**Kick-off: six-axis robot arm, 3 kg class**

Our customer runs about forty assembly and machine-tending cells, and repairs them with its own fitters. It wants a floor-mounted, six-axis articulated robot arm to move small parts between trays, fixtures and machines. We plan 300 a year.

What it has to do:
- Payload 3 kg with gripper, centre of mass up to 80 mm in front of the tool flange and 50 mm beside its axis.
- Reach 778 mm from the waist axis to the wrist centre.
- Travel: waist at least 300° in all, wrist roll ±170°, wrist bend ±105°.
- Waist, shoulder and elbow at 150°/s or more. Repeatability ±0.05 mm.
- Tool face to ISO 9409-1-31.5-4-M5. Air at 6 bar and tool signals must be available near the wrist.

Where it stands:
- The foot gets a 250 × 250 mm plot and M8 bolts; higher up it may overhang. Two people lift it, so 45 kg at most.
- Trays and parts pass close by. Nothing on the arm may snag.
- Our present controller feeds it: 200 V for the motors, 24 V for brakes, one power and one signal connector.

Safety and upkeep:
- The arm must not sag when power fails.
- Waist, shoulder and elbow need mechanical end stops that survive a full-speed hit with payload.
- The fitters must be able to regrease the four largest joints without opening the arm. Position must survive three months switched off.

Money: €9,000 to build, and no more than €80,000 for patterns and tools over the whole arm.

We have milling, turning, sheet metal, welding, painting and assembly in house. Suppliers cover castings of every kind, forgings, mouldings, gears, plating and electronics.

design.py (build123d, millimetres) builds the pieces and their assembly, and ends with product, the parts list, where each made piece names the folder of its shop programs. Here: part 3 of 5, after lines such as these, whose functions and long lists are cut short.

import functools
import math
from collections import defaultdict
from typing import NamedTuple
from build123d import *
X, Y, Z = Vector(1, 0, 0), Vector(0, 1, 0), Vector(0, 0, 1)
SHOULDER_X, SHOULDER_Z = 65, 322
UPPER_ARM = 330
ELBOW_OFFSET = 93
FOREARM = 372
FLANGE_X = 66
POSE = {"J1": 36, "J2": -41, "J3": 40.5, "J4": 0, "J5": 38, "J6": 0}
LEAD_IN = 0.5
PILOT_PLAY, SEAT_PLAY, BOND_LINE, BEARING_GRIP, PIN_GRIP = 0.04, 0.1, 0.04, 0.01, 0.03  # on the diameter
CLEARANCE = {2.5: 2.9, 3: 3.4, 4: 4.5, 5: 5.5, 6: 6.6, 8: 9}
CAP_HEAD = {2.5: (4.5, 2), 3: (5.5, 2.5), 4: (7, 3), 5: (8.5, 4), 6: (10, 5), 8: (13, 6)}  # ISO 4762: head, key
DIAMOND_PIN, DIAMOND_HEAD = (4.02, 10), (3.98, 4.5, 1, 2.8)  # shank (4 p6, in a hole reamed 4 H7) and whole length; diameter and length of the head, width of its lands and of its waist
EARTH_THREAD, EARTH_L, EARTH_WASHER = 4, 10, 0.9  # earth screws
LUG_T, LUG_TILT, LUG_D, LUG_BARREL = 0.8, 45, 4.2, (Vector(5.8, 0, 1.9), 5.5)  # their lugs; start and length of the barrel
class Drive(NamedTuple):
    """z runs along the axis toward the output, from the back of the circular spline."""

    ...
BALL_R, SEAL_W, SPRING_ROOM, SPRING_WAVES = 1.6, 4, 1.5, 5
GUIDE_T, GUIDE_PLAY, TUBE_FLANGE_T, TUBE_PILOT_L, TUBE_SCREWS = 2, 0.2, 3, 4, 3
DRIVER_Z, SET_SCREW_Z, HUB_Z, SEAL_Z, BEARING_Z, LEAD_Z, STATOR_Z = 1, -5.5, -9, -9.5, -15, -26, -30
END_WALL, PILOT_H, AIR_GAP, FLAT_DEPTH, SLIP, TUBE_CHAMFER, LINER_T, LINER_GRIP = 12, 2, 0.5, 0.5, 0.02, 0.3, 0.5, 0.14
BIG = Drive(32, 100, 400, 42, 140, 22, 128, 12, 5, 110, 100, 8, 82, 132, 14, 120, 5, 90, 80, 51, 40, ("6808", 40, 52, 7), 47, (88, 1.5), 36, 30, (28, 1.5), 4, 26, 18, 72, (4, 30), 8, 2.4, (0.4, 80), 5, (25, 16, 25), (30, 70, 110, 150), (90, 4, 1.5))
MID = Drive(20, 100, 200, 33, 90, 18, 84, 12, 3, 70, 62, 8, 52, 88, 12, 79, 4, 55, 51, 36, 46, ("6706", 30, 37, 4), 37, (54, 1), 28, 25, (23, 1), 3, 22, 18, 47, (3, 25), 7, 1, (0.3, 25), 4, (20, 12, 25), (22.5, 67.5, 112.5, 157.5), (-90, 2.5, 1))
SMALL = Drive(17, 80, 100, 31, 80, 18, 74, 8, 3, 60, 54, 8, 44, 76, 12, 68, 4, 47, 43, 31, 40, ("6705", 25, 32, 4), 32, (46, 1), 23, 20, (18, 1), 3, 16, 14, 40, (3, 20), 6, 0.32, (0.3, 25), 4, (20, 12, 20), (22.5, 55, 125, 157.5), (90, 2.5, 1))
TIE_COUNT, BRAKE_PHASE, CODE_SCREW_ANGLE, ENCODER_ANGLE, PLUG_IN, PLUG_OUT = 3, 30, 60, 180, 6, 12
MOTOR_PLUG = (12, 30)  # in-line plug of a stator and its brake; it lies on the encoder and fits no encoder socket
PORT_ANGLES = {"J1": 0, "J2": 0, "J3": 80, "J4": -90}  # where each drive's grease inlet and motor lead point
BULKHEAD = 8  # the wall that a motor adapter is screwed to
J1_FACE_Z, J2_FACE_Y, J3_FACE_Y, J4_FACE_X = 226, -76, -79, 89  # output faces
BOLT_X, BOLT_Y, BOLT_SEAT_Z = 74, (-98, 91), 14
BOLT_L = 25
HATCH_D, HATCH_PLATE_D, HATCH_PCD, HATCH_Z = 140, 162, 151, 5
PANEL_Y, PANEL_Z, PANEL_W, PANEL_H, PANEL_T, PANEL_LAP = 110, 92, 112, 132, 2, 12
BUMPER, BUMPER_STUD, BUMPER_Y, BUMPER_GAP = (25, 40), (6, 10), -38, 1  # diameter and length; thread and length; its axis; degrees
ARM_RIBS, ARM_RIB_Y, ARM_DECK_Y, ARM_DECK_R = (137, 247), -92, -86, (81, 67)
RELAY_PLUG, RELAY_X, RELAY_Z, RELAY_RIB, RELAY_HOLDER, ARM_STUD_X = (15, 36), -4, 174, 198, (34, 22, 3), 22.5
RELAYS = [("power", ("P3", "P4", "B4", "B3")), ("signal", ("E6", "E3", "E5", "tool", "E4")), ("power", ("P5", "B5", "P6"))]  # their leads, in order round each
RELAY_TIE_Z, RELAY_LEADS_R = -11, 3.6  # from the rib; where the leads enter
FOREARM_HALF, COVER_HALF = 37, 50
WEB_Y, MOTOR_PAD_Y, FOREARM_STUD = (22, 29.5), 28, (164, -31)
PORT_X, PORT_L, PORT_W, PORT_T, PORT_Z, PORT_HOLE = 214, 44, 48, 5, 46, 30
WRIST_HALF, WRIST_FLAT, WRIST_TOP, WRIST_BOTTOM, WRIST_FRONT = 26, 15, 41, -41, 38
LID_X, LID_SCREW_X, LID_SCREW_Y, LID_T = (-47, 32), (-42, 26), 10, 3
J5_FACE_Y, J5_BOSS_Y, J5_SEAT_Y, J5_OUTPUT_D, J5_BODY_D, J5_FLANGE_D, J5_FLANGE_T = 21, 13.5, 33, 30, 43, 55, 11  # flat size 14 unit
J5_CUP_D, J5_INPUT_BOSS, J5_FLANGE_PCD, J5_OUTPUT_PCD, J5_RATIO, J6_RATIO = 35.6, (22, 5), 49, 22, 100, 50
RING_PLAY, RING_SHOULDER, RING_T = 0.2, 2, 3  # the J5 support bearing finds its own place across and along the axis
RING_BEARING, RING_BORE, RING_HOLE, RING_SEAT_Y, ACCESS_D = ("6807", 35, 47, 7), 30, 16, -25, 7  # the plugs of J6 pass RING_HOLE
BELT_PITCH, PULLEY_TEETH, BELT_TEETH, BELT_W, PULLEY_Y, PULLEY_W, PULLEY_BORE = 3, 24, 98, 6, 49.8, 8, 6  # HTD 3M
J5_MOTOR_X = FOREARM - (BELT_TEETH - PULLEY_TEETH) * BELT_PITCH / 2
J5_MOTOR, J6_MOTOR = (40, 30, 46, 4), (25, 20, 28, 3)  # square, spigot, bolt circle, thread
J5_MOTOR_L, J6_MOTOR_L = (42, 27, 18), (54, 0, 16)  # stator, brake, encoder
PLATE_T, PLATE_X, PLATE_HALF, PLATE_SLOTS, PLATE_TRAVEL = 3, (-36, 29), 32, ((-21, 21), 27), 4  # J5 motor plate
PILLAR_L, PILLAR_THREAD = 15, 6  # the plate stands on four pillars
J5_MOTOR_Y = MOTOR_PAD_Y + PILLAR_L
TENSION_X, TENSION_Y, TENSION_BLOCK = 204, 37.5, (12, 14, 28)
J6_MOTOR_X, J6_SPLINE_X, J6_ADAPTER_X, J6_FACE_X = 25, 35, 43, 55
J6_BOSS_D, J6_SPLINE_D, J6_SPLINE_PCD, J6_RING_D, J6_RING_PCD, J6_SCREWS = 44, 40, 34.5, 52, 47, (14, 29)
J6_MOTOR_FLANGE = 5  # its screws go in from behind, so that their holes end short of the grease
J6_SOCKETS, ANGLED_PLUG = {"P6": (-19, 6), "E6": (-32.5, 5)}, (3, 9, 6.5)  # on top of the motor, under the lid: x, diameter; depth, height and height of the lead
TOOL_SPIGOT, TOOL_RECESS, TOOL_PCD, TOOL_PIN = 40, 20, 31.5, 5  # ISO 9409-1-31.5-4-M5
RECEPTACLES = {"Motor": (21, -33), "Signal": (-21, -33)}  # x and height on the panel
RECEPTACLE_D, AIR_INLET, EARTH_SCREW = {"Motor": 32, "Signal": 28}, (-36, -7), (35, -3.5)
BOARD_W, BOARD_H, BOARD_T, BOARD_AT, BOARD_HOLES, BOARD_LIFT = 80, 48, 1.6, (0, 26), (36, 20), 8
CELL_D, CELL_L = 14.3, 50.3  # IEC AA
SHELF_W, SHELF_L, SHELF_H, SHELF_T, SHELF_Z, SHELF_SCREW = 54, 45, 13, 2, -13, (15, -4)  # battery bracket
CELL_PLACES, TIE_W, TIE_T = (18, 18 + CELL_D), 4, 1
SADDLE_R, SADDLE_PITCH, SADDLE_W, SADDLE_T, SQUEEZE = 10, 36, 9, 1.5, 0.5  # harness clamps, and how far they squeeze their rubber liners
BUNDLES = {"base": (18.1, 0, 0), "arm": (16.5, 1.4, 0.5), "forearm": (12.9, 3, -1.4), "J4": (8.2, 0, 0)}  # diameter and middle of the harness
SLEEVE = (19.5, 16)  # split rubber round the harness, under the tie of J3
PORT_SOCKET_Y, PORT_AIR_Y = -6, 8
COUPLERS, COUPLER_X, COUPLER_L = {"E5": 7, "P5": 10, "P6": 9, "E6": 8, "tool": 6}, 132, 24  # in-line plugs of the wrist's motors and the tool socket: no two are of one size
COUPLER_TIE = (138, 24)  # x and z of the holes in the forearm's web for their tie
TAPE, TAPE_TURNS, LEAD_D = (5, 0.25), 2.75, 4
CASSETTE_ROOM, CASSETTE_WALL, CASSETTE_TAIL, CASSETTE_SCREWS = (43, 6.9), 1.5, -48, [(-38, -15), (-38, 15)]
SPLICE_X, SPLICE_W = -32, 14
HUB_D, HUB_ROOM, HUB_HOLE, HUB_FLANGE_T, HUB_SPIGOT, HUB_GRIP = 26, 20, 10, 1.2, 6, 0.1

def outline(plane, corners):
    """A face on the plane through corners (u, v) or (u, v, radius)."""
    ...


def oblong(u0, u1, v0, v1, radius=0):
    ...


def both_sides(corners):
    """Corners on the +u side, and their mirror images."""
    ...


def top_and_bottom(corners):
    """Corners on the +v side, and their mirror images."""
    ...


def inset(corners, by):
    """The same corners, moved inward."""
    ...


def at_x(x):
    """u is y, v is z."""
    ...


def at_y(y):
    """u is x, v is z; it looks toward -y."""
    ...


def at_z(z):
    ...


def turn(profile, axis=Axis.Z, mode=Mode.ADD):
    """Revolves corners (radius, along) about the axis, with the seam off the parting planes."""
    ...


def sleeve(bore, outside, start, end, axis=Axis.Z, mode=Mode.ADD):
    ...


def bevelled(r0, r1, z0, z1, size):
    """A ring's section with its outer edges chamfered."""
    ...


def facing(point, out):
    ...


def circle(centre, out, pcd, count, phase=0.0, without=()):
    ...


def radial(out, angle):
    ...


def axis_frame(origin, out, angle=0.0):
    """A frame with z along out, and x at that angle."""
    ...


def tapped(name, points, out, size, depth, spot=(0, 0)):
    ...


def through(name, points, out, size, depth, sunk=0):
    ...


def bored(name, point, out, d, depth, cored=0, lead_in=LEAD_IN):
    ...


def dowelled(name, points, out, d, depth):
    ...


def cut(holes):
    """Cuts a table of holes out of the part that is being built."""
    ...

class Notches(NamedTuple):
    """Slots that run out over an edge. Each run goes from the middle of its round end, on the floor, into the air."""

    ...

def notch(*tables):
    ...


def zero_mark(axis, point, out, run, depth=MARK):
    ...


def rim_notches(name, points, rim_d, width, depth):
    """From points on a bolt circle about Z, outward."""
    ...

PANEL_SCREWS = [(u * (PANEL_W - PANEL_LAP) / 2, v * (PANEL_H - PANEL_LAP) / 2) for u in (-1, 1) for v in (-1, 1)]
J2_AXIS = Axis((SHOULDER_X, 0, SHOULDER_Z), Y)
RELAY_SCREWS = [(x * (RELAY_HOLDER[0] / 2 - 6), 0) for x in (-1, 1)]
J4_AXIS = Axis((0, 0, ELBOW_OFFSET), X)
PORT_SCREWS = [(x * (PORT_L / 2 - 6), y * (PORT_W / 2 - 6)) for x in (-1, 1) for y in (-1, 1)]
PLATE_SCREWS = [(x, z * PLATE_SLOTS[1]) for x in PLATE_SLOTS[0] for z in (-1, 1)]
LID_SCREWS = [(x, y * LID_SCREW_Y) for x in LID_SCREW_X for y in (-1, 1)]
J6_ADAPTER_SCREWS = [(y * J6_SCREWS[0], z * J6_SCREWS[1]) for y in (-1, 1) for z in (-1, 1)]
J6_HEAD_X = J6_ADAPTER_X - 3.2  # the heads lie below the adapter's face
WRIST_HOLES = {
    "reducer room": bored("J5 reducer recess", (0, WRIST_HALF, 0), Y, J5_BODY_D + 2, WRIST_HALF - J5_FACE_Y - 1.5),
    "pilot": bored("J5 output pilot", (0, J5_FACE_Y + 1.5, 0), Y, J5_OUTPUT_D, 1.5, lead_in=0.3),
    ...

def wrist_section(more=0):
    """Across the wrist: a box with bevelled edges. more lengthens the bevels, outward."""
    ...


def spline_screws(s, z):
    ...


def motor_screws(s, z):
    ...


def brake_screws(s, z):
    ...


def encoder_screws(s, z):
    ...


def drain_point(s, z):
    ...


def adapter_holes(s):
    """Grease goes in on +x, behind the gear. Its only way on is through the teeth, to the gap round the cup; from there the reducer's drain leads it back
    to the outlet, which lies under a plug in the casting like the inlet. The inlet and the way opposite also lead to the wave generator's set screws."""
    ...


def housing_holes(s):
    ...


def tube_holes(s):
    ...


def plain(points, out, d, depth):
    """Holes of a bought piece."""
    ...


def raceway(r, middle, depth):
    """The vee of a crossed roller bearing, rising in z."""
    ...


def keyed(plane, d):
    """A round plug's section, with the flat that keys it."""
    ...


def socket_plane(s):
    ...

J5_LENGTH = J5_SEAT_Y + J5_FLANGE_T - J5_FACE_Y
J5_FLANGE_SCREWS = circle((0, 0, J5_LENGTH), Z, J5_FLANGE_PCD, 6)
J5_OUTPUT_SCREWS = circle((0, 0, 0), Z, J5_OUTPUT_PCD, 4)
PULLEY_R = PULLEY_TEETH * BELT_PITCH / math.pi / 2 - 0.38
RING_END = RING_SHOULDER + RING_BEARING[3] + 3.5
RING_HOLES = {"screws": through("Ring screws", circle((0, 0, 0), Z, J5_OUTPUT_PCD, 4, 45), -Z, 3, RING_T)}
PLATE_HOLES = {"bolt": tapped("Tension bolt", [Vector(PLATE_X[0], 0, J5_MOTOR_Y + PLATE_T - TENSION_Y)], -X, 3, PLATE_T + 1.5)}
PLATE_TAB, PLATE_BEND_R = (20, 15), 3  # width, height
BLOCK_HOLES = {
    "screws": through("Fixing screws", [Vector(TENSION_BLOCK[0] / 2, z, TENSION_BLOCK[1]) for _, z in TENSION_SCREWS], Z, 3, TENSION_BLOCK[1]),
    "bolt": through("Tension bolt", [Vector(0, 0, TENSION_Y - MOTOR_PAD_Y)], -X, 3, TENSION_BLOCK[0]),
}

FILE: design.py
def shaft_flat(d, start, end):
    extrude(outline(at_z(start), oblong(d / 2 - FLAT_DEPTH, d, -d, d)), end - start, mode=Mode.SUBTRACT)


def make_j5_reducer_housing():
    """z from the output face toward the pulley: the nose holds the output bearing, the flange the gear, and the boss the input bearings."""
    r, body, under, gear = J5_OUTPUT_D / 2 + 0.03, (J5_BODY_D - PILOT_PLAY) / 2, J5_LENGTH - J5_FLANGE_T, J5_CUP_D / 2 + 0.05
    boss, end = J5_INPUT_BOSS[0] / 2, J5_LENGTH + J5_INPUT_BOSS[1]
    with BuildPart() as p:
        turn([(r, 2), *raceway(r, 5, 2), (r, 8.5), (gear, 8.5), (gear, J5_LENGTH - 2), (4.03, J5_LENGTH - 2), (4.03, end), (boss, end), (boss, J5_LENGTH),
              (J5_FLANGE_D / 2, J5_LENGTH), (J5_FLANGE_D / 2, under), (body, under), (body, 2.5), (body - LEAD_IN, 2)])
        cut(plain(J5_FLANGE_SCREWS, Z, CLEARANCE[3], J5_FLANGE_T))
    return p.part


def make_j5_flexspline():
    r, cup, end = (J5_OUTPUT_D - PILOT_PLAY) / 2, J5_CUP_D / 2, J5_LENGTH - 2.5
    with BuildPart() as p:
        turn([(0, 0), (r - 0.3, 0), (r, 0.3), *raceway(r, 5, 2), (r, 9), (cup, 9), (cup, end), (cup - 0.5, end), (cup - 0.5, 10), (0, 10)])
        cut(plain(J5_OUTPUT_SCREWS, -Z, 3, 6.5))
        cut(plain(circle((0, 0, 0), Z, J5_OUTPUT_PCD, 1, 45), -Z, WRIST_HOLES["dowel"].d + SLIP, 4.5))
    return p.part


def make_j5_wave_generator():
    cam, end, seat = J5_CUP_D / 2 - 0.57, J5_LENGTH - 2.1, PULLEY_Y - J5_FACE_Y
    with BuildPart() as p:
        turn([(0, 10.1), (4, 10.1), (4, end - 6), (cam, end - 6), (cam, end), (4, end), (4, seat), (PULLEY_BORE / 2, seat), (PULLEY_BORE / 2, seat + PULLEY_W), (0, seat + PULLEY_W)])
        shaft_flat(PULLEY_BORE, seat + 1, seat + PULLEY_W)
    return p.part


def servo_section(frame, z, corner):
    return outline(at_z(z), oblong(-frame[0] / 2, frame[0] / 2, -frame[0] / 2, frame[0] / 2, corner))


def servo_screws(frame, z=0):
    return circle((0, 0, z), Z, frame[2], 2 if frame is J6_MOTOR else 4, 45)


def make_servo_stator(frame, lengths, shaft):
    """z = 0 is the mounting face."""
    with BuildPart() as p:
        extrude(servo_section(frame, 0, 3), -lengths[0])
        turn(bevelled(0, (frame[1] - PILOT_PLAY) / 2, -1, 2.5, 0.3))
        sleeve(0, frame[0] / 2 + 1, 5.9 - lengths[0], -7.9, mode=Mode.SUBTRACT)
        sleeve(0, shaft + 0.06, -lengths[0], 3, mode=Mode.SUBTRACT)
        cut(plain(servo_screws(frame), Z, CLEARANCE[frame[3]] if frame is J6_MOTOR else frame[3], 2 * frame[3] + 0.5))
    return p.part


def make_servo_rotor(frame, lengths, shaft, reach):
    with BuildPart() as p:
        sleeve(0, shaft, 6 - sum(lengths), reach)
        sleeve(0, frame[0] / 2, 6 - lengths[0], -8)
        shaft_flat(shaft, reach - PULLEY_W + 1, reach)
    return p.part


def make_servo_rear(frame, start, length, shaft, corner, closed):
    """The brake or the encoder behind a servo motor."""
    with BuildPart() as p:
        extrude(servo_section(frame, -start, corner), -length)
        chamfer(p.faces().sort_by(Axis.Z)[0].edges(), 0.8)
        sleeve(0, shaft + 1, -start - length + 4 * closed, -start, mode=Mode.SUBTRACT)
    return p.part


def make_j5_motor():
    return make_servo_stator(J5_MOTOR, J5_MOTOR_L, PULLEY_BORE)


def make_j5_motor_rotor():
    return make_servo_rotor(J5_MOTOR, J5_MOTOR_L, PULLEY_BORE, PULLEY_Y + PULLEY_W - J5_MOTOR_Y)


def make_j5_brake():
    return make_servo_rear(J5_MOTOR, J5_MOTOR_L[0], J5_MOTOR_L[1], PULLEY_BORE, 8, False)


def make_j5_encoder():
    return make_servo_rear(J5_MOTOR, sum(J5_MOTOR_L[:2]), J5_MOTOR_L[2], PULLEY_BORE, 12, True)


def make_pulley(flanged):
    with BuildPart() as p:
        with BuildSketch():
            Circle(PULLEY_R)
            with PolarLocations(PULLEY_R - 0.3, PULLEY_TEETH):
                Circle(0.95, mode=Mode.SUBTRACT)
        extrude(amount=PULLEY_W)
        for z in (0, PULLEY_W - 0.8) if flanged else ():
            sleeve(0, 2 * PULLEY_R + 3.5, z, z + 0.8)
        sleeve(0, PULLEY_BORE + 0.02, 0, PULLEY_W, mode=Mode.SUBTRACT)
        cut(plain([Vector(PULLEY_R + 1, 0, PULLEY_W / 2)], X, 3, PULLEY_R))
    return p.part


def make_belt():
    """From the motor's axis along x; the teeth are drawn on the straight runs only"""
    span = FOREARM - J5_MOTOR_X
    with BuildPart() as p:
        with BuildSketch():
            with Locations((span / 2, 0)):
                SlotCenterToCenter(span, 2 * PULLEY_R + 2.4)
                SlotCenterToCenter(span, 2 * PULLEY_R, mode=Mode.SUBTRACT)
                with GridLocations(BELT_PITCH, 2 * PULLEY_R - 0.4, int(span / BELT_PITCH) - 5, 2):
                    Circle(0.85)
        extrude(amount=BELT_W)
    return p.part


def plate_blank():
    with BuildSketch() as sketch:
        RectangleRounded(2 * PLATE_X[1], 2 * PLATE_HALF, 3)
        Circle(J5_MOTOR[1] / 2 + 0.1, mode=Mode.SUBTRACT)
        with Locations(*servo_screws(J5_MOTOR)):
            Circle(CLEARANCE[4] / 2, mode=Mode.SUBTRACT)
        with Locations(*PLATE_SCREWS):
            SlotCenterToCenter(PLATE_TRAVEL, CLEARANCE[3], mode=Mode.SUBTRACT)
    return sketch.sketch


def make_motor_plate():
    """z runs from its outer face toward the forearm's web. The slots let the motor slide; the tab takes the tension bolt."""
    rear, t, r = PLATE_X[0], PLATE_T, PLATE_BEND_R
    with BuildPart() as p:
        extrude(plate_blank(), t)
        tab = [(1 - PLATE_X[1], 0), (1 - PLATE_X[1], t), (rear + t, t, r), (rear + t, PLATE_TAB[1]), (rear, PLATE_TAB[1]), (rear, 0, r + t)]
        extrude(outline(at_y(0), tab), PLATE_TAB[0] / 2, both=True)
        cut(PLATE_HOLES)
    return p.part


def make_tension_block():
    with BuildPart() as p:
        Box(TENSION_BLOCK[0], TENSION_BLOCK[2], TENSION_BLOCK[1], align=(Align.MIN, Align.CENTER, Align.MIN))
        cut(BLOCK_HOLES)
    return p.part


def ring_outside():
    """z from the wrist body outward: pilot and bearing shoulder, bearing seat."""
    pilot, seat, shoulder = (RING_BEARING[1] + 3 - RING_PLAY) / 2, (RING_BEARING[1] + BEARING_GRIP) / 2, RING_SHOULDER
    return [(seat - LEAD_IN, RING_END), (seat, RING_END - LEAD_IN), (seat, shoulder), (pilot, shoulder), (pilot, 0)]


def ring_inside():
    return [(RING_HOLE / 2, 0), (RING_HOLE / 2, RING_T - LEAD_IN), (RING_HOLE / 2 + LEAD_IN, RING_T), (RING_BORE / 2, RING_T), (RING_BORE / 2, RING_END - LEAD_IN), (RING_BORE / 2 + LEAD_IN, RING_END)]


SNAP_GROOVE = (33, 1.6, RING_SHOULDER + RING_BEARING[3])  # DIN 471 for a 35 shaft: diameter, width, z


def make_hollow_ring():
    with BuildPart() as p:
        turn(ring_outside() + ring_inside())
        sleeve(SNAP_GROOVE[0], RING_BEARING[1] + 1, SNAP_GROOVE[2], SNAP_GROOVE[2] + SNAP_GROOVE[1], mode=Mode.SUBTRACT)
        cut(RING_HOLES)
    return p.part


CASSETTE_H = CASSETTE_ROOM[1] + CASSETTE_WALL
CASSETTE_HOLES = {
    "room": bored("Room for the tapes", (0, 0, 0), -Z, *CASSETTE_ROOM, lead_in=0),
    "screws": through("Fixing screws", [Vector(x, y, 4) for x, y in CASSETTE_SCREWS], Z, 3, 4, CASSETTE_H - 4),
}
CASSETTE_WAYS = [
    Notches("Room for the splices", [(Vector(SPLICE_X, 0, CASSETTE_ROOM[1]), Vector(6 - CASSETTE_ROOM[0] / 2, 0, CASSETTE_ROOM[1]))], -Z, SPLICE_W, CASSETTE_ROOM[1]),
    Notches("Grip of the round leads", [(Vector(SPLICE_X, 0, LEAD_D - SQUEEZE), Vector(CASSETTE_TAIL - 1, 0, LEAD_D - SQUEEZE))], -Z, SPLICE_W, LEAD_D - SQUEEZE),
]
HUB_TOP = HUB_FLANGE_T + TAPE[0]
HUB_SLOT = Notches("Slot for the tapes", [(Vector(HUB_ROOM / 2 - 3, 0, HUB_FLANGE_T), Vector(HUB_D / 2 + 1, 0, HUB_FLANGE_T))], Z, 3, TAPE[0])


def cassette_plan(z=0):
    r = CASSETTE_ROOM[0] / 2 + CASSETTE_WALL
    return outline(at_z(z), top_and_bottom([(CASSETTE_TAIL, r, 4), (r, r, r - 0.5)]))


def make_cassette():
    """z stands on the cheek, at the J5 axis. Its wall and lid guide the tapes; its tail holds their potted splices and presses the round leads on the cheek."""
    with BuildPart() as p:
        extrude(cassette_plan(), CASSETTE_H)
        cut(CASSETTE_HOLES)
        notch(*CASSETTE_WAYS)
    return p.part

def hub_spigot():
    """Its nose lines the ring's hole for the leads."""
    r, nose = (RING_BORE + HUB_GRIP) / 2, (RING_HOLE - RING_PLAY) / 2
    return [(nose - LEAD_IN, -RING_END), (nose, LEAD_IN - RING_END), (nose, -HUB_SPIGOT), (r - LEAD_IN, -HUB_SPIGOT), (r, 1 - HUB_SPIGOT), (r, 0), (CASSETTE_ROOM[0] / 2 - 0.4, 0)]


def hub_drum():
    return [(HUB_D / 2, HUB_TOP), (HUB_D / 2, HUB_FLANGE_T), (CASSETTE_ROOM[0] / 2 - 0.4, HUB_FLANGE_T)]


def hub_inside():
    return [(HUB_ROOM / 2, HUB_TOP), (HUB_ROOM / 2, HUB_FLANGE_T), (HUB_HOLE / 2, HUB_FLANGE_T), (HUB_HOLE / 2, LEAD_IN - RING_END), (HUB_HOLE / 2 + LEAD_IN, -RING_END)]


def make_cassette_hub():
    """z = 0 is the end of the hollow ring. Its flange is the tapes' floor; their inner splices are potted in its drum, and the cassette's lid keeps it in the ring."""
    with BuildPart() as p:
        turn(hub_spigot() + hub_drum()[::-1] + hub_inside())
        notch(HUB_SLOT)
    return p.part


def make_pillar():
    with BuildPart() as p:
        extrude(hexagon(0, 5.5), PILLAR_L)
        turn([(0, 0), (1.5, 0), *shank(3, PILLAR_THREAD)])
        sleeve(0, 3, PILLAR_L - PILLAR_THREAD, PILLAR_L, mode=Mode.SUBTRACT)
    return p.part


def make_snap_ring():
    with BuildPart() as p:
        with BuildSketch():
            Circle(SNAP_GROOVE[0] / 2 + 2.8)
            with Locations((SNAP_GROOVE[0] / 2 + 2.7, 3.4), (SNAP_GROOVE[0] / 2 + 2.7, -3.4)):
                Circle(2.4)
                Circle(1, mode=Mode.SUBTRACT)
            Circle(SNAP_GROOVE[0] / 2, mode=Mode.SUBTRACT)
            Rectangle(30, 2.6, align=(Align.MIN, Align.CENTER), mode=Mode.SUBTRACT)
        extrude(amount=1.5)
    return p.part


# ================================================================ J6 drive and tool flange; z runs along the J6 axis from the wrist centre
J6_SHAFT, J6_RING_X, J6_CUP_D = 5, J6_ADAPTER_X + 1, 28
J6_HUB_D, J6_HUB_END, J6_SET_SCREW_X = 12, 48, 45.8  # the wave generator's hub
J6_O_RING, J6_GLAND = (41.5, 1.5), (41.7, 2, J6_MOTOR_X + 2)  # bore and cord; diameter, width and z
J6_SEAL, J6_SPLINE_O_RING = (22, 6), (28, 1)  # with the reducer's own seal, they shut the grease in for life: outside and width; bore and cord
J6_RECESS_X = J6_SPLINE_X - 0.8 * J6_SPLINE_O_RING[1]
TOOL_COLLAR, TOOL_SCREW_X = J6_FACE_X + 5, J6_FACE_X + 2.4
J6_ADAPTER_HOLES = {
    "spline seat": bored("Circular spline seat", (0, 0, J6_ADAPTER_X), Z, J6_SPLINE_D, J6_ADAPTER_X - J6_SPLINE_X),
    "recess": bored("O-ring recess", (0, 0, J6_SPLINE_X), Z, J6_SPLINE_O_RING[0] + 2 * J6_SPLINE_O_RING[1], J6_SPLINE_X - J6_RECESS_X, J6_MOTOR[1] - 1, 0),
    "seal seat": bored("Shaft seal seat", (0, 0, J6_RECESS_X), Z, *J6_SEAL, J6_MOTOR[1] - 1),
    "motor seat": bored("Motor spigot seat", (0, 0, J6_MOTOR_X), -Z, J6_MOTOR[1], J6_SPLINE_X - J6_MOTOR_X + 0.5, lead_in=0.3),
    "motor screws": tapped("Motor screws", servo_screws(J6_MOTOR, J6_MOTOR_X), -Z, 3, 6),
    "spline screws": through("Circular spline screws", circle((0, 0, J6_MOTOR_X), Z, J6_SPLINE_PCD, 4), -Z, 2.5, J6_SPLINE_X - J6_MOTOR_X),
    "screws": through("Fixing screws", [Vector(y, z, J6_HEAD_X) for y, z in J6_ADAPTER_SCREWS], Z, 3, J6_HEAD_X - WRIST_FRONT, 4),
}
FLANGE_HOLES = {
    "tool screws": tapped("Tool screws", circle((0, 0, FLANGE_X), Z, TOOL_PCD, 4, 45), Z, 5, FLANGE_X - J6_FACE_X + 2),
    "pin": dowelled("Tool pin", circle((0, 0, FLANGE_X), Z, TOOL_PCD, 1, 90), Z, TOOL_PIN, 6),
    "screws": through("Output screws", circle((0, 0, TOOL_SCREW_X), Z, J6_RING_PCD, 6), Z, 2.5, TOOL_SCREW_X - J6_FACE_X),
}
# The heads lie below the collar, so that all 6 mm of the spigot are free for the tool
FLANGE_NOTCHES = rim_notches("Seats of the output screws", FLANGE_HOLES["screws"].points, J6_RING_D, 5, TOOL_COLLAR - TOOL_SCREW_X)
FLANGE_MARK = zero_mark("J6", (0, J6_RING_D / 2 - 2, TOOL_COLLAR), Z, Y * 3)
J6_ADAPTER_MARK = zero_mark("J6", (0, J6_RING_D / 2 + 2, J6_ADAPTER_X), Z, Y * (WRIST_TOP - J6_RING_D / 2))


def j6_adapter_plan():
    return [(y, z, 3) for y, z in wrist_section()]


def make_j6_adapter():
    with BuildPart() as p:
        extrude(outline(at_z(WRIST_FRONT), j6_adapter_plan()), J6_ADAPTER_X - WRIST_FRONT)
        r = (J6_BOSS_D - PILOT_PLAY) / 2
        turn([(0, J6_MOTOR_X), (r - LEAD_IN, J6_MOTOR_X), (r, J6_MOTOR_X + LEAD_IN), (r, WRIST_FRONT), (0, WRIST_FRONT)])
        sleeve(J6_GLAND[0], J6_BOSS_D + 1, J6_GLAND[2], J6_GLAND[2] + J6_GLAND[1], mode=Mode.SUBTRACT)
        cut(J6_ADAPTER_HOLES)
        notch(J6_ADAPTER_MARK)
    return p.part


def j6_socket(name):
    """In the motor's frame."""
    return Plane((0, J6_MOTOR[0] / 2, J6_SOCKETS[name][0] - J6_MOTOR_X), x_dir=-X, z_dir=Y)


def j6_motor_part(blank, name):
    """With its socket, and two corners relieved for the screws."""
    with BuildPart() as p:
        add(blank)
        cut(plain(servo_screws(J6_MOTOR, -J6_MOTOR_FLANGE), Z, 6.5, sum(J6_MOTOR_L)))
        extrude(keyed(j6_socket(name), J6_SOCKETS[name][1]), -ANGLED_PLUG[0], mode=Mode.SUBTRACT)
    return p.part


def make_angled_plug(name):
    """Its lead leaves along x."""
    d = J6_SOCKETS[name][1]
    with BuildPart() as p:
        extrude(outline(at_z(0), oblong(-d / 2 - 0.75, d / 2 + 0.75, -d / 2 - 0.75, d / 2 + 0.75, 1.5)), ANGLED_PLUG[1])
        extrude(keyed(Plane.XY, d), -ANGLED_PLUG[0])
    return p.part


def make_j6_motor():
    return j6_motor_part(make_servo_stator(J6_MOTOR, J6_MOTOR_L, J6_SHAFT), "P6")


def make_j6_motor_rotor():
    return make_servo_rotor(J6_MOTOR, J6_MOTOR_L, J6_SHAFT, J6_HUB_END - J6_MOTOR_X)


def make_j6_encoder():
    return j6_motor_part(make_servo_rear(J6_MOTOR, J6_MOTOR_L[0], J6_MOTOR_L[2], J6_SHAFT, 6, True), "E6")


def make_j6_circular_spline():
    r, bore, end = (J6_SPLINE_D - PILOT_PLAY) / 2, J6_CUP_D / 2 + 0.05, J6_FACE_X - 3.5
    with BuildPart() as p:
        turn([(bore, J6_SPLINE_X), (r - 0.3, J6_SPLINE_X), (r, J6_SPLINE_X + 0.3), *raceway(r, J6_RING_X + 4, 1.5), (r, end), (bore, end)])
        cut(plain(circle((0, 0, J6_SPLINE_X), Z, J6_SPLINE_PCD, 4), -Z, 2.5, 7.5))
    return p.part


def make_j6_flexspline():
    """With the outer race of its bearing, and the pilot for the tool flange."""
    r, cup, under, pilot = J6_SPLINE_D / 2 + 0.03, J6_CUP_D / 2, J6_FACE_X - 3, (TOOL_RECESS - PILOT_PLAY) / 2
    with BuildPart() as p:
        turn([(0, under), (cup - 0.5, under), (cup - 0.5, J6_SPLINE_X + 2), (cup, J6_SPLINE_X + 2), (cup, under), (r, under), *raceway(r, J6_RING_X + 4, 1.5)[::-1], (r, J6_RING_X),
              (J6_RING_D / 2, J6_RING_X), (J6_RING_D / 2, J6_FACE_X), (pilot, J6_FACE_X), (pilot, J6_FACE_X + 3.5), (pilot - LEAD_IN, J6_FACE_X + 4), (0, J6_FACE_X + 4)])
        cut(plain(circle((0, 0, J6_FACE_X), Z, J6_RING_PCD, 6), Z, 2.5, 7.5))
    return p.part


def make_j6_wave_generator():
    """Its hub has a flat for the motor's shaft, and two set screws."""
    cam = J6_ADAPTER_X + 0.5
    with BuildPart() as p:
        sleeve(0, J6_CUP_D - 1.1, J6_SPLINE_X + 1.5, cam)
        sleeve(0, J6_HUB_D, cam, J6_HUB_END)
        with BuildPart(mode=Mode.SUBTRACT):
            sleeve(0, J6_SHAFT + SLIP, J6_SPLINE_X, J6_HUB_END)
            shaft_flat(J6_SHAFT + SLIP, cam, J6_HUB_END)
        for out in (X, Y):
            cut(plain([out * (J6_HUB_D / 2) + Z * J6_SET_SCREW_X], out, 3, J6_HUB_D / 2 - 1))
    return p.part


def flange_outside():
    spigot, r = (TOOL_SPIGOT - 0.02) / 2, J6_RING_D / 2
    return [(spigot - LEAD_IN, FLANGE_X), (spigot, FLANGE_X - LEAD_IN), (spigot, TOOL_COLLAR), (r - 0.3, TOOL_COLLAR), (r, TOOL_COLLAR - 0.3), (r, J6_FACE_X)]


def flange_inside():
    r = TOOL_RECESS / 2
    return [(r + 0.3, J6_FACE_X), (r, J6_FACE_X + 0.3), (r, FLANGE_X - LEAD_IN), (r + LEAD_IN, FLANGE_X)]


def make_tool_flange():
    """ISO 9409-1-31.5-4-M5."""
    with BuildPart() as p:
        turn(flange_outside() + flange_inside())
        notch(FLANGE_NOTCHES, FLANGE_MARK)
        cut(FLANGE_HOLES)
    return p.part


# ================================================================ plates
PORT_PLAN = oblong(-PORT_L / 2, PORT_L / 2, -PORT_W / 2, PORT_W / 2, 8)
PORT_HOLES = {
    "screws": through("Fixing screws", [Vector(x, y, PORT_T - 1.8) for x, y in PORT_SCREWS], Z, 3, PORT_T - 1.8, 1.8),
    "socket": tapped("Signal socket, M10 x 1", [Vector(0, PORT_SOCKET_Y, PORT_T)], Z, 10, PORT_T + 2.5),
    "air": tapped("Air outlet", [Vector(0, PORT_AIR_Y, PORT_T)], Z, 5, PORT_T + 2),
}
STANDOFFS = [(BOARD_AT[0] + x * BOARD_HOLES[0], BOARD_AT[1] + y * BOARD_HOLES[1]) for x in (-1, 1) for y in (-1, 1)]
SHELF_SCREWS = [(x * SHELF_SCREW[0], SHELF_SCREW[1]) for x in (-1, 1)]
SHELF_HOLES = {"screws": through("Fixing screws", [Vector(x, y, 0) for x, y in SHELF_SCREWS], -Z, 3, SHELF_T)}
STANDOFF_D = 4.2


def lid_blank():
    with BuildSketch() as sketch:
        add(outline(Plane.XY, oblong(*LID_X, 0.5 - WRIST_FLAT, WRIST_FLAT - 0.5, 3)))
        with Locations(*LID_SCREWS):
            Circle(CLEARANCE[3] / 2, mode=Mode.SUBTRACT)
    return sketch.sketch


def make_wrist_lid():
    with BuildPart() as p:
        extrude(lid_blank(), LID_T)
        # Countersinks for its screws
        r = 3.36
        for x, y in LID_SCREWS:
            turn([(0, LID_T - r), (r, LID_T), (0, LID_T)], Axis((x, y, 0), Z), Mode.SUBTRACT)
    return p.part


def make_tool_port():
    with BuildPart() as p:
        extrude(outline(Plane.XY, PORT_PLAN), PORT_T)
        cut(PORT_HOLES)
    return p.part


def bottom_blank():
    with BuildSketch() as sketch:
        Circle(HATCH_PLATE_D / 2)
        with PolarLocations(HATCH_PCD / 2, 4, 45):
            Circle(CLEARANCE[4] / 2, mode=Mode.SUBTRACT)
    return sketch.sketch


def make_bottom_plate():
    # Closes the hatch under the J1 motor
    with BuildPart() as p:
        extrude(bottom_blank(), PANEL_T)
    return p.part


def panel_blank():
    with BuildSketch() as sketch:
        RectangleRounded(PANEL_W, PANEL_H, 4)
        for points, d in ((PANEL_SCREWS, CLEARANCE[4]), ([EARTH_SCREW], CLEARANCE[4]), (SHELF_SCREWS, CLEARANCE[3]), (STANDOFFS, STANDOFF_D), ([AIR_INLET], 8.3)):
            with Locations(*points):
                Circle(d / 2, mode=Mode.SUBTRACT)
        for name, point in RECEPTACLES.items():
            add(keyed(Plane((*point, 0)), RECEPTACLE_D[name] + 0.4), mode=Mode.SUBTRACT)
    return sketch.sketch


def make_connector_panel():
    # z = 0 is its inner face
    with BuildPart() as p:
        extrude(panel_blank(), -PANEL_T)
    return p.part


def make_battery_bracket():
    # In the panel's frame
    t = SHELF_T
    with BuildPart() as p:
        section = [(SHELF_Z + SHELF_H, 0), (SHELF_Z + SHELF_H, t), (SHELF_Z + t, t, t), (SHELF_Z + t, SHELF_L), (SHELF_Z, SHELF_L), (SHELF_Z, 0, 2 * t)]
        extrude(outline(at_x(0), section), SHELF_W / 2, both=True)
        # Slot for the cable tie
        extrude(outline(at_y(SHELF_Z - 1), shelf_slot()), -t - 2, mode=Mode.SUBTRACT)
        cut(SHELF_HOLES)
    return p.part


def shelf_slot():
    rear = CELL_PLACES[0] - CELL_D / 2
    return oblong(-TIE_W / 2 - 1, TIE_W / 2 + 1, rear - 2.5, rear)


def make_battery_board():
    # Behind the connector panel
    with BuildPart() as p:
        with BuildSketch():
            Rectangle(BOARD_W, BOARD_H)
            with GridLocations(2 * BOARD_HOLES[0], 2 * BOARD_HOLES[1], 2, 2):
                Circle(1.6, mode=Mode.SUBTRACT)
        extrude(amount=BOARD_T)
    return p.part


# ================================================================ standard parts
def hexagon(z, across_flats):
    return outline(at_z(z), [(v.X, v.Y) for v in circle((0, 0, 0), Z, across_flats / math.cos(math.pi / 6), 6)])


def shank(d, length):
    return [(d / 2, 0.12 * d - length), (0.38 * d, -length), (0, -length)]


def make_cap_screw(d, length):
    head, key = CAP_HEAD[d]
    with BuildPart() as p:
        turn([(0, d), (0.45 * head, d), (head / 2, 0.9 * d), (head / 2, 0), (d / 2, 0), *shank(d, length)])
        extrude(hexagon(d, key), -0.55 * d, mode=Mode.SUBTRACT)
    return p.part


def make_button_screw(d, length):
    with BuildPart() as p:
        turn([(0, 0.55 * d), (0.45 * d, 0.55 * d), (0.8 * d, 0.3 * d), (0.95 * d, 0.08 * d), (0.95 * d, 0), (d / 2, 0), *shank(d, length)])
        extrude(hexagon(0.55 * d, d / 2 + 0.5), -0.35 * d, mode=Mode.SUBTRACT)
    return p.part


def make_countersunk_screw(d, length):
    with BuildPart() as p:
        turn([(0, 0), (1.12 * d, 0), (d / 2, -0.62 * d), *shank(d, length)])
        extrude(hexagon(0, d / 2 + 0.5), -0.44 * d, mode=Mode.SUBTRACT)
    return p.part


def make_set_screw(d, length):
    with BuildPart() as p:
        turn([(0, 0), (d / 2, 0), *shank(d, length)])
        extrude(hexagon(0, d / 2), -0.39 * length, mode=Mode.SUBTRACT)
    return p.part


def make_nut(d, across_flats, height):
    with BuildPart() as p:
        extrude(hexagon(0, across_flats), height)
        sleeve(0, d, 0, height, mode=Mode.SUBTRACT)
    return p.part


def make_dowel(d, length):
    with BuildPart() as p:
        turn(bevelled(0, d / 2, 0, length, d / 10))
    return p.part


def make_diamond_pin():
    """Its head is relieved along x, and bears on two lands."""
    (shank_d, length), (d, height, land, waist) = DIAMOND_PIN, DIAMOND_HEAD
    with BuildPart() as p:
        turn(bevelled(0, d / 2, 0, length, LEAD_IN))
        extrude(outline(at_z(0), both_sides([(land / 2, -d / 2), (waist / 2, 0), (land / 2, d / 2)])), length, mode=Mode.INTERSECT)
        turn([(0, 0), (shank_d / 2 - LEAD_IN, 0), (shank_d / 2, LEAD_IN), (shank_d / 2, length - height), (0, length - height)])
    return p.part


def make_standoff():
    with BuildPart() as p:
        sleeve(3, STANDOFF_D, 0, BOARD_LIFT)
    return p.part


def make_lock_nut():
    with BuildPart() as p:
        add(make_nut(EARTH_THREAD, 7, 3.2))
        sleeve(EARTH_THREAD, 6.6, 3.2, 5)
    return p.part


def make_earth_screw():
    """z = 0 is the underside of its captive spring washer, which is drawn pressed flat."""
    with BuildPart() as p:
        add(make_cap_screw(EARTH_THREAD, EARTH_L).moved(Pos(0, 0, EARTH_WASHER)))
        sleeve(0, 7.6, 0, EARTH_WASHER)
    return p.part


def make_pad(size):
    with BuildPart() as p:
        Box(*size, align=(Align.CENTER, Align.CENTER, Align.MIN))
    return p.part


def make_bumper():
    """z = 0 is the back of the steel disc that it is cast on."""
    with BuildPart() as p:
        turn(bevelled(0, BUMPER[0] / 2, 0, BUMPER[1], 1))
        turn([(0, 0), (BUMPER_STUD[0] / 2, 0), *shank(*BUMPER_STUD)])
    return p.part


def make_saddle():
    """Harness clamp; the bundle runs along y."""
    r, t, end = SADDLE_R, SADDLE_T, SADDLE_PITCH / 2 + 4.5
    with BuildPart() as p:
        outside = both_sides([(end, 0), (end, t), (r + t, t), (r + t, 2 * r - SQUEEZE + t, r + t)])
        extrude(outline(at_y(0), outside), SADDLE_W / 2, both=True)
        extrude(outline(at_y(0), both_sides([(r, -1), (r, 2 * r - SQUEEZE, r)])), SADDLE_W, both=True, mode=Mode.SUBTRACT)
        cut(plain([Vector(x * SADDLE_PITCH / 2, 0, t) for x in (-1, 1)], Z, CLEARANCE[3], t))
    return p.part


def make_clamp_liner(bundle):
    """Split rubber that fills a saddle, with a lip on each side. It is drawn free: higher than the saddle, and with a bore smaller than the harness."""
    r, lip, bore = SADDLE_R, SADDLE_R + SADDLE_T, BUNDLES[bundle][0] - SQUEEZE
    with BuildPart() as p:
        extrude(outline(at_y(0), both_sides([(r, 0), (r, 2 * r, r)])), SADDLE_W / 2, both=True)
        for side in (-1, 1):
            extrude(outline(at_y(side * SADDLE_W / 2), both_sides([(lip, 0), (lip, r + lip, lip)])), -side * SADDLE_T)
        with BuildSketch(at_y(0)):
            with Locations((0, r)):
                Circle(bore / 2)
                Rectangle(2 * r, SQUEEZE, align=(Align.MIN, Align.CENTER))
        extrude(amount=SADDLE_W, both=True, mode=Mode.SUBTRACT)
    return p.part


def make_harness_sleeve():
    """It is drawn free, with a bore smaller than the harness; the tie closes its slit."""
    with BuildPart() as p:
        with BuildSketch():
            Circle(SLEEVE[0] / 2)
            Circle((BUNDLES["arm"][0] - SQUEEZE) / 2, mode=Mode.SUBTRACT)
            Rectangle(SLEEVE[0], 2 * SQUEEZE, align=(Align.MIN, Align.CENTER), mode=Mode.SUBTRACT)
        extrude(amount=SLEEVE[1] / 2, both=True)
    return p.part


def make_tie_holder():
    """Its tongue stands out from the rib, with a notch on each side for the tie."""
    width, length, t = RELAY_HOLDER
    with BuildPart() as p:
        extrude(outline(at_z(0), oblong(-width / 2, width / 2, 5 - length, 5, 1.5)), t)
        for side in (-1, 1):
            extrude(outline(at_z(0), oblong(side * (width / 2 - TIE_T), side * width, RELAY_TIE_Z - 0.2, RELAY_TIE_Z + TIE_W + 0.2)), t, mode=Mode.SUBTRACT)
        cut({"screws": through("Countersunk holes", [Vector(*point, t) for point in RELAY_SCREWS], Z, 3, t)._replace(lead_in=1.66)})
    return p.part


def make_receptacle(name):
    """Round connector with a jam nut; z = 0 is the panel's inner face. Only some of its pins are drawn"""
    r = RECEPTACLE_D[name] / 2
    with BuildPart() as p:
        extrude(keyed(at_z(-PANEL_T), 2 * r), 14)
        turn([(0, -PANEL_T), (r + 4, -PANEL_T), (r + 4, -5), (r, -5), (r, -19), (r - 0.6, -19.6), (r - 2, -19.6), (r - 2, -8), (0, -8)])
        with Locations((0, 0, -8)):
            with GridLocations(4, 4, 4, 4):
                Cylinder(0.7, 8, align=(Align.CENTER, Align.CENTER, Align.MAX))
    return p.part


def make_air_inlet():
    with BuildPart() as p:
        extrude(hexagon(-PANEL_T, 11), -4)
        turn([(1.1, 10), (4, 10), (4, -6), (4.5, -6), (4.5, -15), (2, -15), (2, -6), (1.1, -6)])
    return p.part


def make_air_outlet():
    with BuildPart() as p:
        extrude(hexagon(0, 8), 3)
        sleeve(0, 5, -12, 0)
        sleeve(0, 2.5, -12, 3, mode=Mode.SUBTRACT)
    return p.part


def make_tool_socket():
    with BuildPart() as p:
        extrude(hexagon(0, 12), 2.5)
        sleeve(0, 10, -12, 0)
        sleeve(5.5, 8, -4, 2.5, mode=Mode.SUBTRACT)
    return p.part


def lug_point(along):
    """On the axis of an earth lug's barrel."""
    return LUG_BARREL[0] + Vector(math.cos(math.radians(LUG_TILT)), 0, math.sin(math.radians(LUG_TILT))) * along


def make_earth_lug():
    with BuildPart() as p:
        with BuildSketch():
            Circle(3.8)
            Rectangle(7.4, 2.4, align=(Align.MIN, Align.CENTER))
            Circle(EARTH_THREAD / 2 + 0.15, mode=Mode.SUBTRACT)
        extrude(amount=LUG_T)
        sleeve(0, LUG_D, 0, LUG_BARREL[1], Axis(lug_point(0), lug_point(1) - lug_point(0)))
    return p.part


def make_in_line_plug(d, length=COUPLER_L):
    """Both halves, mated."""
    with BuildPart() as p:
        turn(bevelled(0, d / 2, 0, length, 1))
        sleeve(d - 0.8, d + 1, length / 2 - 0.3, length / 2 + 0.3, mode=Mode.SUBTRACT)
    return p.part


def make_cell():
    with BuildPart() as p:
        turn(bevelled(0, CELL_D / 2, 0, CELL_L - 1.2, 0.4))
        sleeve(0, 5.1, 1, CELL_L)
    return p.part


def make_cell_tie():
    """Round both cells and the bracket, in the panel's frame."""
    rear, front, top = CELL_PLACES[0] - CELL_D / 2, CELL_PLACES[1] + CELL_D / 2, SHELF_Z + SHELF_T + CELL_D
    inside = [(SHELF_Z, rear), (top, rear, CELL_D / 2), (top, front, CELL_D / 2), (SHELF_Z + SHELF_T + 3, front), (SHELF_Z + SHELF_T, SHELF_L), (SHELF_Z, SHELF_L)]
    with BuildPart() as p:
        extrude(outline(at_x(0), inset(inside, -TIE_T)), TIE_W / 2, both=True)
        extrude(outline(at_x(0), inside), TIE_W, both=True, mode=Mode.SUBTRACT)
    return p.part


def make_tie(rounds):
    """Drawn tight round circles (centre, radius), which are listed anticlockwise."""
    pairs = list(zip(rounds, rounds[1:] + rounds[:1]))
    normals = [(b - a).normalized().rotate(Axis.Z, -math.degrees(math.acos((ra - rb) / (b - a).length))) for (a, ra), (b, rb) in pairs]

    def loop(more):
        edges = []
        for k, ((a, ra), (b, rb)) in enumerate(pairs):
            start, end = normals[k - 1], normals[k]
            crown = Z.cross(start - end).normalized()
            edges += [Edge.make_three_point_arc(*(a + way * (ra + more) for way in (start, crown, end))), Edge.make_line(a + end * (ra + more), b + end * (rb + more))]
        return Face(Wire(edges))

    with BuildPart() as p:
        extrude(loop(TIE_T), TIE_W, dir=Z)
        extrude(loop(0), TIE_W, dir=Z, mode=Mode.SUBTRACT)
    return p.part


def make_harness_tie(axis):
    """It draws the harness and the motor's plug down on an encoder."""
    s, _, frame, *_ = JOINTS[axis]
    x, y, _ = spot(frame.inverse(), TRUNK_AT[axis])
    encoder, trunk = (Vector(), s.motor_d / 2), Vector(x, y)
    riders = [(X * (s.motor_d + MOTOR_PLUG[0]) / 2, MOTOR_PLUG[0] / 2), (trunk, trunk.length - s.motor_d / 2)][::1 if y > 0 else -1]
    apart = trunk.get_angle(X) > sum(math.degrees(math.acos((s.motor_d / 2 - r) / centre.length)) for centre, r in riders)
    return make_tie([encoder, riders[0], *[encoder] * apart, riders[1]])


def coupler_places():
    """y and z of the wrist's plugs, which lie side by side on the forearm's web."""
    sizes = list(COUPLERS.values())
    gaps = [math.sqrt(a * b) for a, b in zip(sizes, sizes[1:])]
    return {name: (WEB_Y[0] - d / 2, sum(gaps[:k]) - sum(gaps) / 2) for k, (name, d) in enumerate(COUPLERS.items())}


def relay_places():
    """x and height over the rib of the upper arm's plugs, in the holder's frame."""
    return [Vector((k - 1) * RELAY_PLUG[0], RELAY_HOLDER[2] + RELAY_PLUG[0] / 2) for k in range(len(RELAYS))]


def make_relay_tie():
    """Round the upper arm's plugs and their holder."""
    edge, (first, *_, last) = 0.1, relay_places()
    holder = [(Vector(side * (RELAY_HOLDER[0] / 2 - TIE_T), edge), edge) for side in (-1, 1)]
    return make_tie([*holder, (last, RELAY_PLUG[0] / 2), (first, RELAY_PLUG[0] / 2)])


def make_plug_tie():
    """Round the wrist's plugs and through the web."""
    edge = 0.5
    web = [(Vector(y, z * (COUPLER_TIE[1] - 1.5 - edge)), edge) for z in (-1, 1) for y in WEB_Y[::-z]]
    return make_tie(web + [(Vector(*place), COUPLERS[name] / 2) for name, place in reversed(coupler_places().items())])


# The foot stands on a bench; heights in the whole product count from the tips of the bolts that go into it
HERE, BASE = Location(), Pos(0, 0, BOLT_L - BOLT_SEAT_Z)
WAIST = BASE * Rot(0, 0, POSE["J1"] - 90)
ARM = WAIST * Pos(SHOULDER_X, 0, SHOULDER_Z) * Rot(0, POSE["J2"], 0)
ELBOW = ARM * Pos(0, 0, UPPER_ARM) * Rot(0, POSE["J3"], 0)
FORE = ELBOW * Pos(0, 0, ELBOW_OFFSET) * Rot(POSE["J4"], 0, 0)
WRIST = FORE * Pos(FOREARM, 0, 0) * Rot(0, POSE["J5"], 0)
J6_FRAME = WRIST * Location(Plane.YZ)
TOOL = J6_FRAME * Rot(0, 0, POSE["J6"])
PANEL = BASE * Location(at_y(PANEL_Y)) * Pos(0, PANEL_Z, 0)
LINKS = {"pedestal": BASE, "shoulder": WAIST, "upper arm": ARM, "elbow": ELBOW, "forearm": FORE, "wrist": WRIST}


class Joint(NamedTuple):
    drive: Drive
    case_body: str
    case: Location
    output_body: str
    output: Location


J1_Z, J2_Y, J3_Y, J4_X = J1_FACE_Z - BIG.height, J2_FACE_Y + BIG.height, J3_FACE_Y + MID.height, J4_FACE_X - SMALL.height
JOINTS = {
    "J1": Joint(BIG, "pedestal", BASE * axis_frame((0, 0, J1_Z), Z, PORT_ANGLES["J1"]), "shoulder", WAIST * Pos(0, 0, J1_Z)),
    "J2": Joint(BIG, "shoulder", WAIST * axis_frame((SHOULDER_X, J2_Y, SHOULDER_Z), -Y, PORT_ANGLES["J2"]), "upper arm", ARM * axis_frame((0, J2_Y, 0), -Y, 30)),
    "J3": Joint(MID, "elbow", ELBOW * axis_frame((0, J3_Y, 0), -Y, PORT_ANGLES["J3"]), "upper arm", ARM * axis_frame((0, J3_Y, UPPER_ARM), -Y, 135)),
    "J4": Joint(SMALL, "elbow", ELBOW * axis_frame((J4_X, 0, ELBOW_OFFSET), X, PORT_ANGLES["J4"]), "forearm", FORE * axis_frame((J4_X, 0, 0), X)),
}
J5_FRAME = FORE * axis_frame((FOREARM, J5_FACE_Y, 0), Y)
J5_MOTOR_FRAME = FORE * Location(Plane((J5_MOTOR_X, J5_MOTOR_Y, 0), x_dir=X, z_dir=Y))
CASSETTE_FRAME = FORE * Location(at_y(-FOREARM_HALF)) * Pos(FOREARM, 0, 0)
RELAY_FRAME = ARM * Location(at_y(ARM_RIB_Y)) * Pos(RELAY_X, RELAY_RIB, 0)
ENCODER_TURN = defaultdict(Location, J1=Rot(0, 0, -360 / TIE_COUNT))  # the socket of J1 faces the connector panel


def spot(frame, point=(0, 0, 0)):
    return (frame * Pos(point)).position


def way(frame, direction):
    return spot(frame, direction) - frame.position


def listed(vector):
    return [round(v, 5) for v in vector]


def beside(s, centre, out, angle, d):
    """Where a bundle of that diameter lies on a motor."""
    return Vector(centre) + radial(out, angle) * (s.motor_d + d) / 2


J4_TRUNK_ANGLE = 215
J1_TRUNK, J2_TRUNK = beside(BIG, (0, 0, 0), Z, -75, BUNDLES["base"][0]), beside(BIG, J2_AXIS.position, Y, 250, BUNDLES["base"][0])
J3_TRUNK, J4_TRUNK = beside(MID, (0, 0, 0), Y, 0, SLEEVE[0]), beside(SMALL, J4_AXIS.position, X, J4_TRUNK_ANGLE, BUNDLES["J4"][0])
TRUNK_AT = {"J1": spot(BASE, J1_TRUNK), "J2": spot(WAIST, J2_TRUNK), "J3": spot(ELBOW, J3_TRUNK), "J4": spot(ELBOW, J4_TRUNK)}


# ================================================================ copies, joins and the order of assembly
# The earth screws have spring washers, the grease plugs a sealant that stays soft (those in the adapters seat on the end of their threads);
# every other screw goes in with medium-strength thread locker.
PLACES, BODIES, JOINS, ORDER, NAMED, STUDS = defaultdict(list), defaultdict(list), [], [], {}, {}


def copy(piece, body, place):
    PLACES[piece].append(place)
    BODIES[body].append(f"{piece}-{len(PLACES[piece])}")
    return BODIES[body][-1]


class Bench:
    """The steps of one sub-assembly. Directions and places are given in its frame."""

    def __init__(self, name, body, frame):
        self.name, self.body, self.frame, self.steps = name, body, frame, []

    def on(self, body, frame):
        self.body, self.frame = body, frame

    def put(self, copies, direction=None, travel=0, **how):
        self.steps.append({"put": copies, **({"from": listed(way(self.frame, direction)), "travel": travel} if travel else {}), **how})

    def fit(self, piece, direction=None, travel=0, place=HERE, join=None, body=None, **how):
        name = copy(piece, body or self.body, self.frame * place)
        self.put([name], direction, travel, **how)
        if join:
            JOINS.append([name, *join])
        return name

    def unit(self, parts, direction, travel, place=HERE):
        """The parts of one bought unit, each with its body."""
        names = [copy(piece, body, self.frame * place) for piece, body in parts]
        self.put(names, direction, travel)
        return names

    def several(self, piece, points, out, travel):
        names = [copy(piece, self.body, self.frame * facing(point, out)) for point in points]
        self.put(names, out, travel)
        return names

    def screw(self, piece, holes, travel, grip=0):
        """Screws in a row of holes; grip lifts the heads off tapped ones."""
        return self.several(piece, [p + holes.out * grip for p in holes.points], holes.out, travel)

    def done(self):
        ORDER.append({"group": self.name, "steps": self.steps})
        return ["@" + self.name]


def bearing_rings(bearing, fixed, turning):
    return [(f"Bearing {bearing[0]} outer ring", fixed), (f"Bearing {bearing[0]} inner ring", turning)]

def build_motor(axis):
    s, body, frame, *_ = JOINTS[axis]
    rotor = f"{axis} rotor"
    bench = Bench(f"{axis} rotor shaft", rotor, frame)
    shaft = bench.fit(f"Rotor shaft {s.size}")
    magnets = bench.fit(f"Magnet rotor {s.size}", Z, 130, join=(shaft, "glue"))
    shaft_group = bench.done()

    bench = Bench(f"{axis} adapter", body, frame)
    adapter = bench.fit(f"Motor adapter {s.size}")
    front = bench.unit(bearing_rings(s.bearing, body, rotor), -Z, 20, Pos(0, 0, s.boss_end))
    adapter_group = bench.done()

    bench = Bench(f"{axis} tube guide", body, frame * Pos(0, 0, s.encoder_end - GUIDE_T))
    guide = bench.fit(f"Tube guide {s.size}")
    bench.fit(f"Guide bush {s.size}", -Z, 10, join=(guide, "snap"))
    guide_group = bench.done()

    bench = Bench(f"{axis} motor", body, frame)
    housing = bench.fit(f"Motor housing {s.size}")
    bench.fit(f"Wave spring {s.size}", Z, 100, Pos(0, 0, s.spring_floor))
    rear = bench.unit(bearing_rings(s.bearing, body, rotor), Z, 95, Pos(0, 0, s.rear_bearing - s.bearing[3]))
    stator = bench.fit(f"Stator {s.size}", Z, 90, join=(housing, "glue"))
    bench.fit(f"Lead grommet {s.size}", X, 20, facing(housing_holes(s)["lead"].points[0], X), (housing, "press"))
    # Both bearings are pressed by their inner rings: a sleeve reaches the rear one through the housing's bore, the front one through the empty seal seat
    bench.put(shaft_group, Z, 140)
    bench.put(adapter_group, Z, 70)
    bench.several(f"Screw M{s.screw}x{s.lengths[1]}", motor_screws(s, -s.adapter_t - s.flange_t), -Z, 110)
    bench.fit(f"Shaft seal {s.size}", Z, 60, Pos(0, 0, SEAL_Z - SEAL_W), (adapter, "press"))
    bench.fit(f"O-ring {s.size}", Z, 45, Pos(0, 0, -0.4 * s.o_ring[1]))
    bench.fit(f"Drain O-ring {s.drain[1]}", Z, 45, Pos(drain_point(s, -0.4 * s.drain[2])))
    bench.unit([(f"Brake {s.size}", body), (f"Brake disc {s.size}", rotor)], -Z, 60)
    bench.several("Screw M{}x{}".format(*s.tie), brake_screws(s, s.brake_end + s.tie[0] + 1), -Z, s.tie[1] + 25)
    bench.on(body, frame * ENCODER_TURN[axis])
    encoder, _ = bench.unit([(f"Encoder {s.size}", body), (f"Code disc {s.size}", rotor)], -Z, 30)
    out = radial(Z, CODE_SCREW_ANGLE)
    bench.fit(f"Set screw M3x{(s.code_hub - s.nose_d) // 2}", out, s.motor_d / 2, facing(out * (s.code_hub / 2) + Z * s.code_screw, out), body=rotor)
    bench.put(guide_group, -Z, 10)
    bench.several(f"Screw M3x{s.lengths[2]}", encoder_screws(s, s.encoder_end - GUIDE_T), -Z, s.lengths[2] + 10)
    JOINS.extend([[front[0], adapter, "press"], [front[1], shaft, "press"], [rear[0], housing, "glue"], [rear[1], shaft, "press"]])
    NAMED[axis] = {"motor": [stator, magnets], "encoder": encoder}
    return bench.done()


def fit_reducer(bench, axis, travel):
    """The lined cable tube is screwed to the reducer first."""
    s, body, frame, output_body, output = JOINTS[axis]
    lining = Bench(f"{axis} cable tube", output_body, output)
    lining.fit(f"Tube liner {s.size}", -Z, s.tube_top - s.tube_end + 10, join=(lining.fit(f"Cable tube {s.size}"), "press"))
    parts = [("Circular spline", body, frame), ("Output bearing inner race", body, frame), ("Output bearing outer race", output_body, output), ("Flexspline", output_body, output), ("Wave generator", f"{axis} rotor", frame)]
    names = [copy(f"{part} {s.size}", on, place) for part, on, place in parts]
    reducer = Bench(f"{axis} reducer", output_body, output)
    reducer.put(names)
    reducer.put(lining.done(), Z, s.tube_top - s.tube_end + 10)
    reducer.screw("Button screw M3x8", tube_holes(s)["screws"], 20)
    bench.on(output_body, output)
    bench.put(reducer.done(), -Z, travel)
    NAMED[axis]["gear"] = [names[-1], names[-2]]


def fit_motor(bench, axis, motor):
    s, body, frame, *_ = JOINTS[axis]
    bench.on(body, frame)
    bench.put(motor, -Z, s.nose_end - s.tube_end + 10)
    bench.several(f"Screw M{s.screw}x{s.lengths[0]}", spline_screws(s, -s.adapter_t), -Z, 160)
    for out in (X, -X):
        bench.fit(f"Set screw M{s.set_screw}x{s.set_screw + 1}", out, s.adapter_d / 2, facing(out * (s.across / 2 + s.set_screw + 1) + Z * SET_SCREW_Z, out), body=f"{axis} rotor")
    for name in ("inlet", "key", "outlet"):
        bench.screw(f"Set screw M{s.port}x{s.port}", adapter_holes(s)[name], 15, -0.5)


def fit_grease_plugs(bench, holes, axis, sunk=0):
    """To grease a drive, both plugs come out, and the adapter's under them; the gun's nozzle and a drain pipe are screwed into the adapter from outside."""
    for kind in ("inlet", "outlet"):
        bench.screw("Grease plug", holes[f"{axis} {kind}"], 40, -sunk)


def motor_plug_end(s, rear):
    return Vector((s.motor_d + MOTOR_PLUG[0]) / 2, 0, s.brake_end - 1 - MOTOR_PLUG[1] * rear)


def fit_plugs(bench, axis):
    s, body, frame, *_ = JOINTS[axis]
    bench.on(body, frame)
    bench.fit(f"Plug {s.size}", -Z, 130, ENCODER_TURN[axis] * Location(socket_plane(s)), (NAMED[axis]["encoder"], "press"))
    plug = bench.fit("Motor plug", -Z, 130, Pos(motor_plug_end(s, True)))
    level, held = s.brake_end - 12, [NAMED[axis]["encoder"], plug]
    if axis == "J3":
        x, y, _ = spot(frame.inverse(), TRUNK_AT[axis])
        held.append(bench.fit("Harness sleeve", -Z, 130, Pos(x, y, level + TIE_W / 2)))
    tie = bench.fit(f"Harness tie {axis}", place=Pos(0, 0, level), in_place="tied")
    JOINS.extend([tie, name, "tie"] for name in held)


def fit_clamp(bench, bundle, place, travel):
    bench.fit(f"Clamp liner {bundle}", -Y, travel, place)
    bench.fit("Harness clamp", -Y, travel, place)


def fit_dowel(bench, holes, link, length=0):
    place = facing(holes.points[0] - holes.out * (holes.depth - 0.5), holes.out)
    return bench.fit(f"Dowel {holes.d:.0f}x{length or 2 * holes.d + 2}", holes.out, 45, place, (link, "press"))


def fit_diamond_pin(bench, holes, link):
    """Its lands lie on the bolt circle, so that it takes torque and leaves the centring to the pilot."""
    point, out = holes.points[0], holes.out
    place = Plane(point - out * (DIAMOND_PIN[1] - DIAMOND_HEAD[1]), x_dir=point - out * point.dot(out), z_dir=out)
    return bench.fit("Diamond pin", out, 45, Location(place), (link, "press"))


def from_behind(holes):
    """The heads of screws that hold a motor adapter lie behind the bulkhead."""
    return holes._replace(points=[p - holes.out * BULKHEAD for p in holes.points], out=-holes.out)


def fit_earth(bench, holes, towards, travel, name=None):
    """An earth stud, with a lug for the wire that comes and one for the wire that goes on. Their barrels point along towards."""
    places = [Location(Plane(holes.points[0] + holes.out * LUG_T * k, x_dir=toward, z_dir=holes.out)) for k, toward in enumerate(towards)]
    for place in places:
        bench.fit("Earth lug", holes.out, travel, place)
    bench.screw("Earth screw", holes, travel, LUG_T * len(places))
    STUDS[name or bench.body] = [bench.frame * place for place in places]


def ring_screws(s):
    return circle((0, 0, s.height - s.ring_w), Z, s.ring_pcd, s.ring_screws, 180 / s.ring_screws)


MOTORS = {axis: build_motor(axis) for axis in JOINTS}
CARTRIDGES = {}
for name in ("J2", "J3"):
    work = Bench(f"{name} drive", None, None)
    fit_reducer(work, name, 0)
    fit_motor(work, name, MOTORS[name])
    CARTRIDGES[name] = work.done()

# Shoulder, with the J1 drive hanging under it
work = Bench("waist", "shoulder", WAIST)
SHOULDER = work.fit("Shoulder")
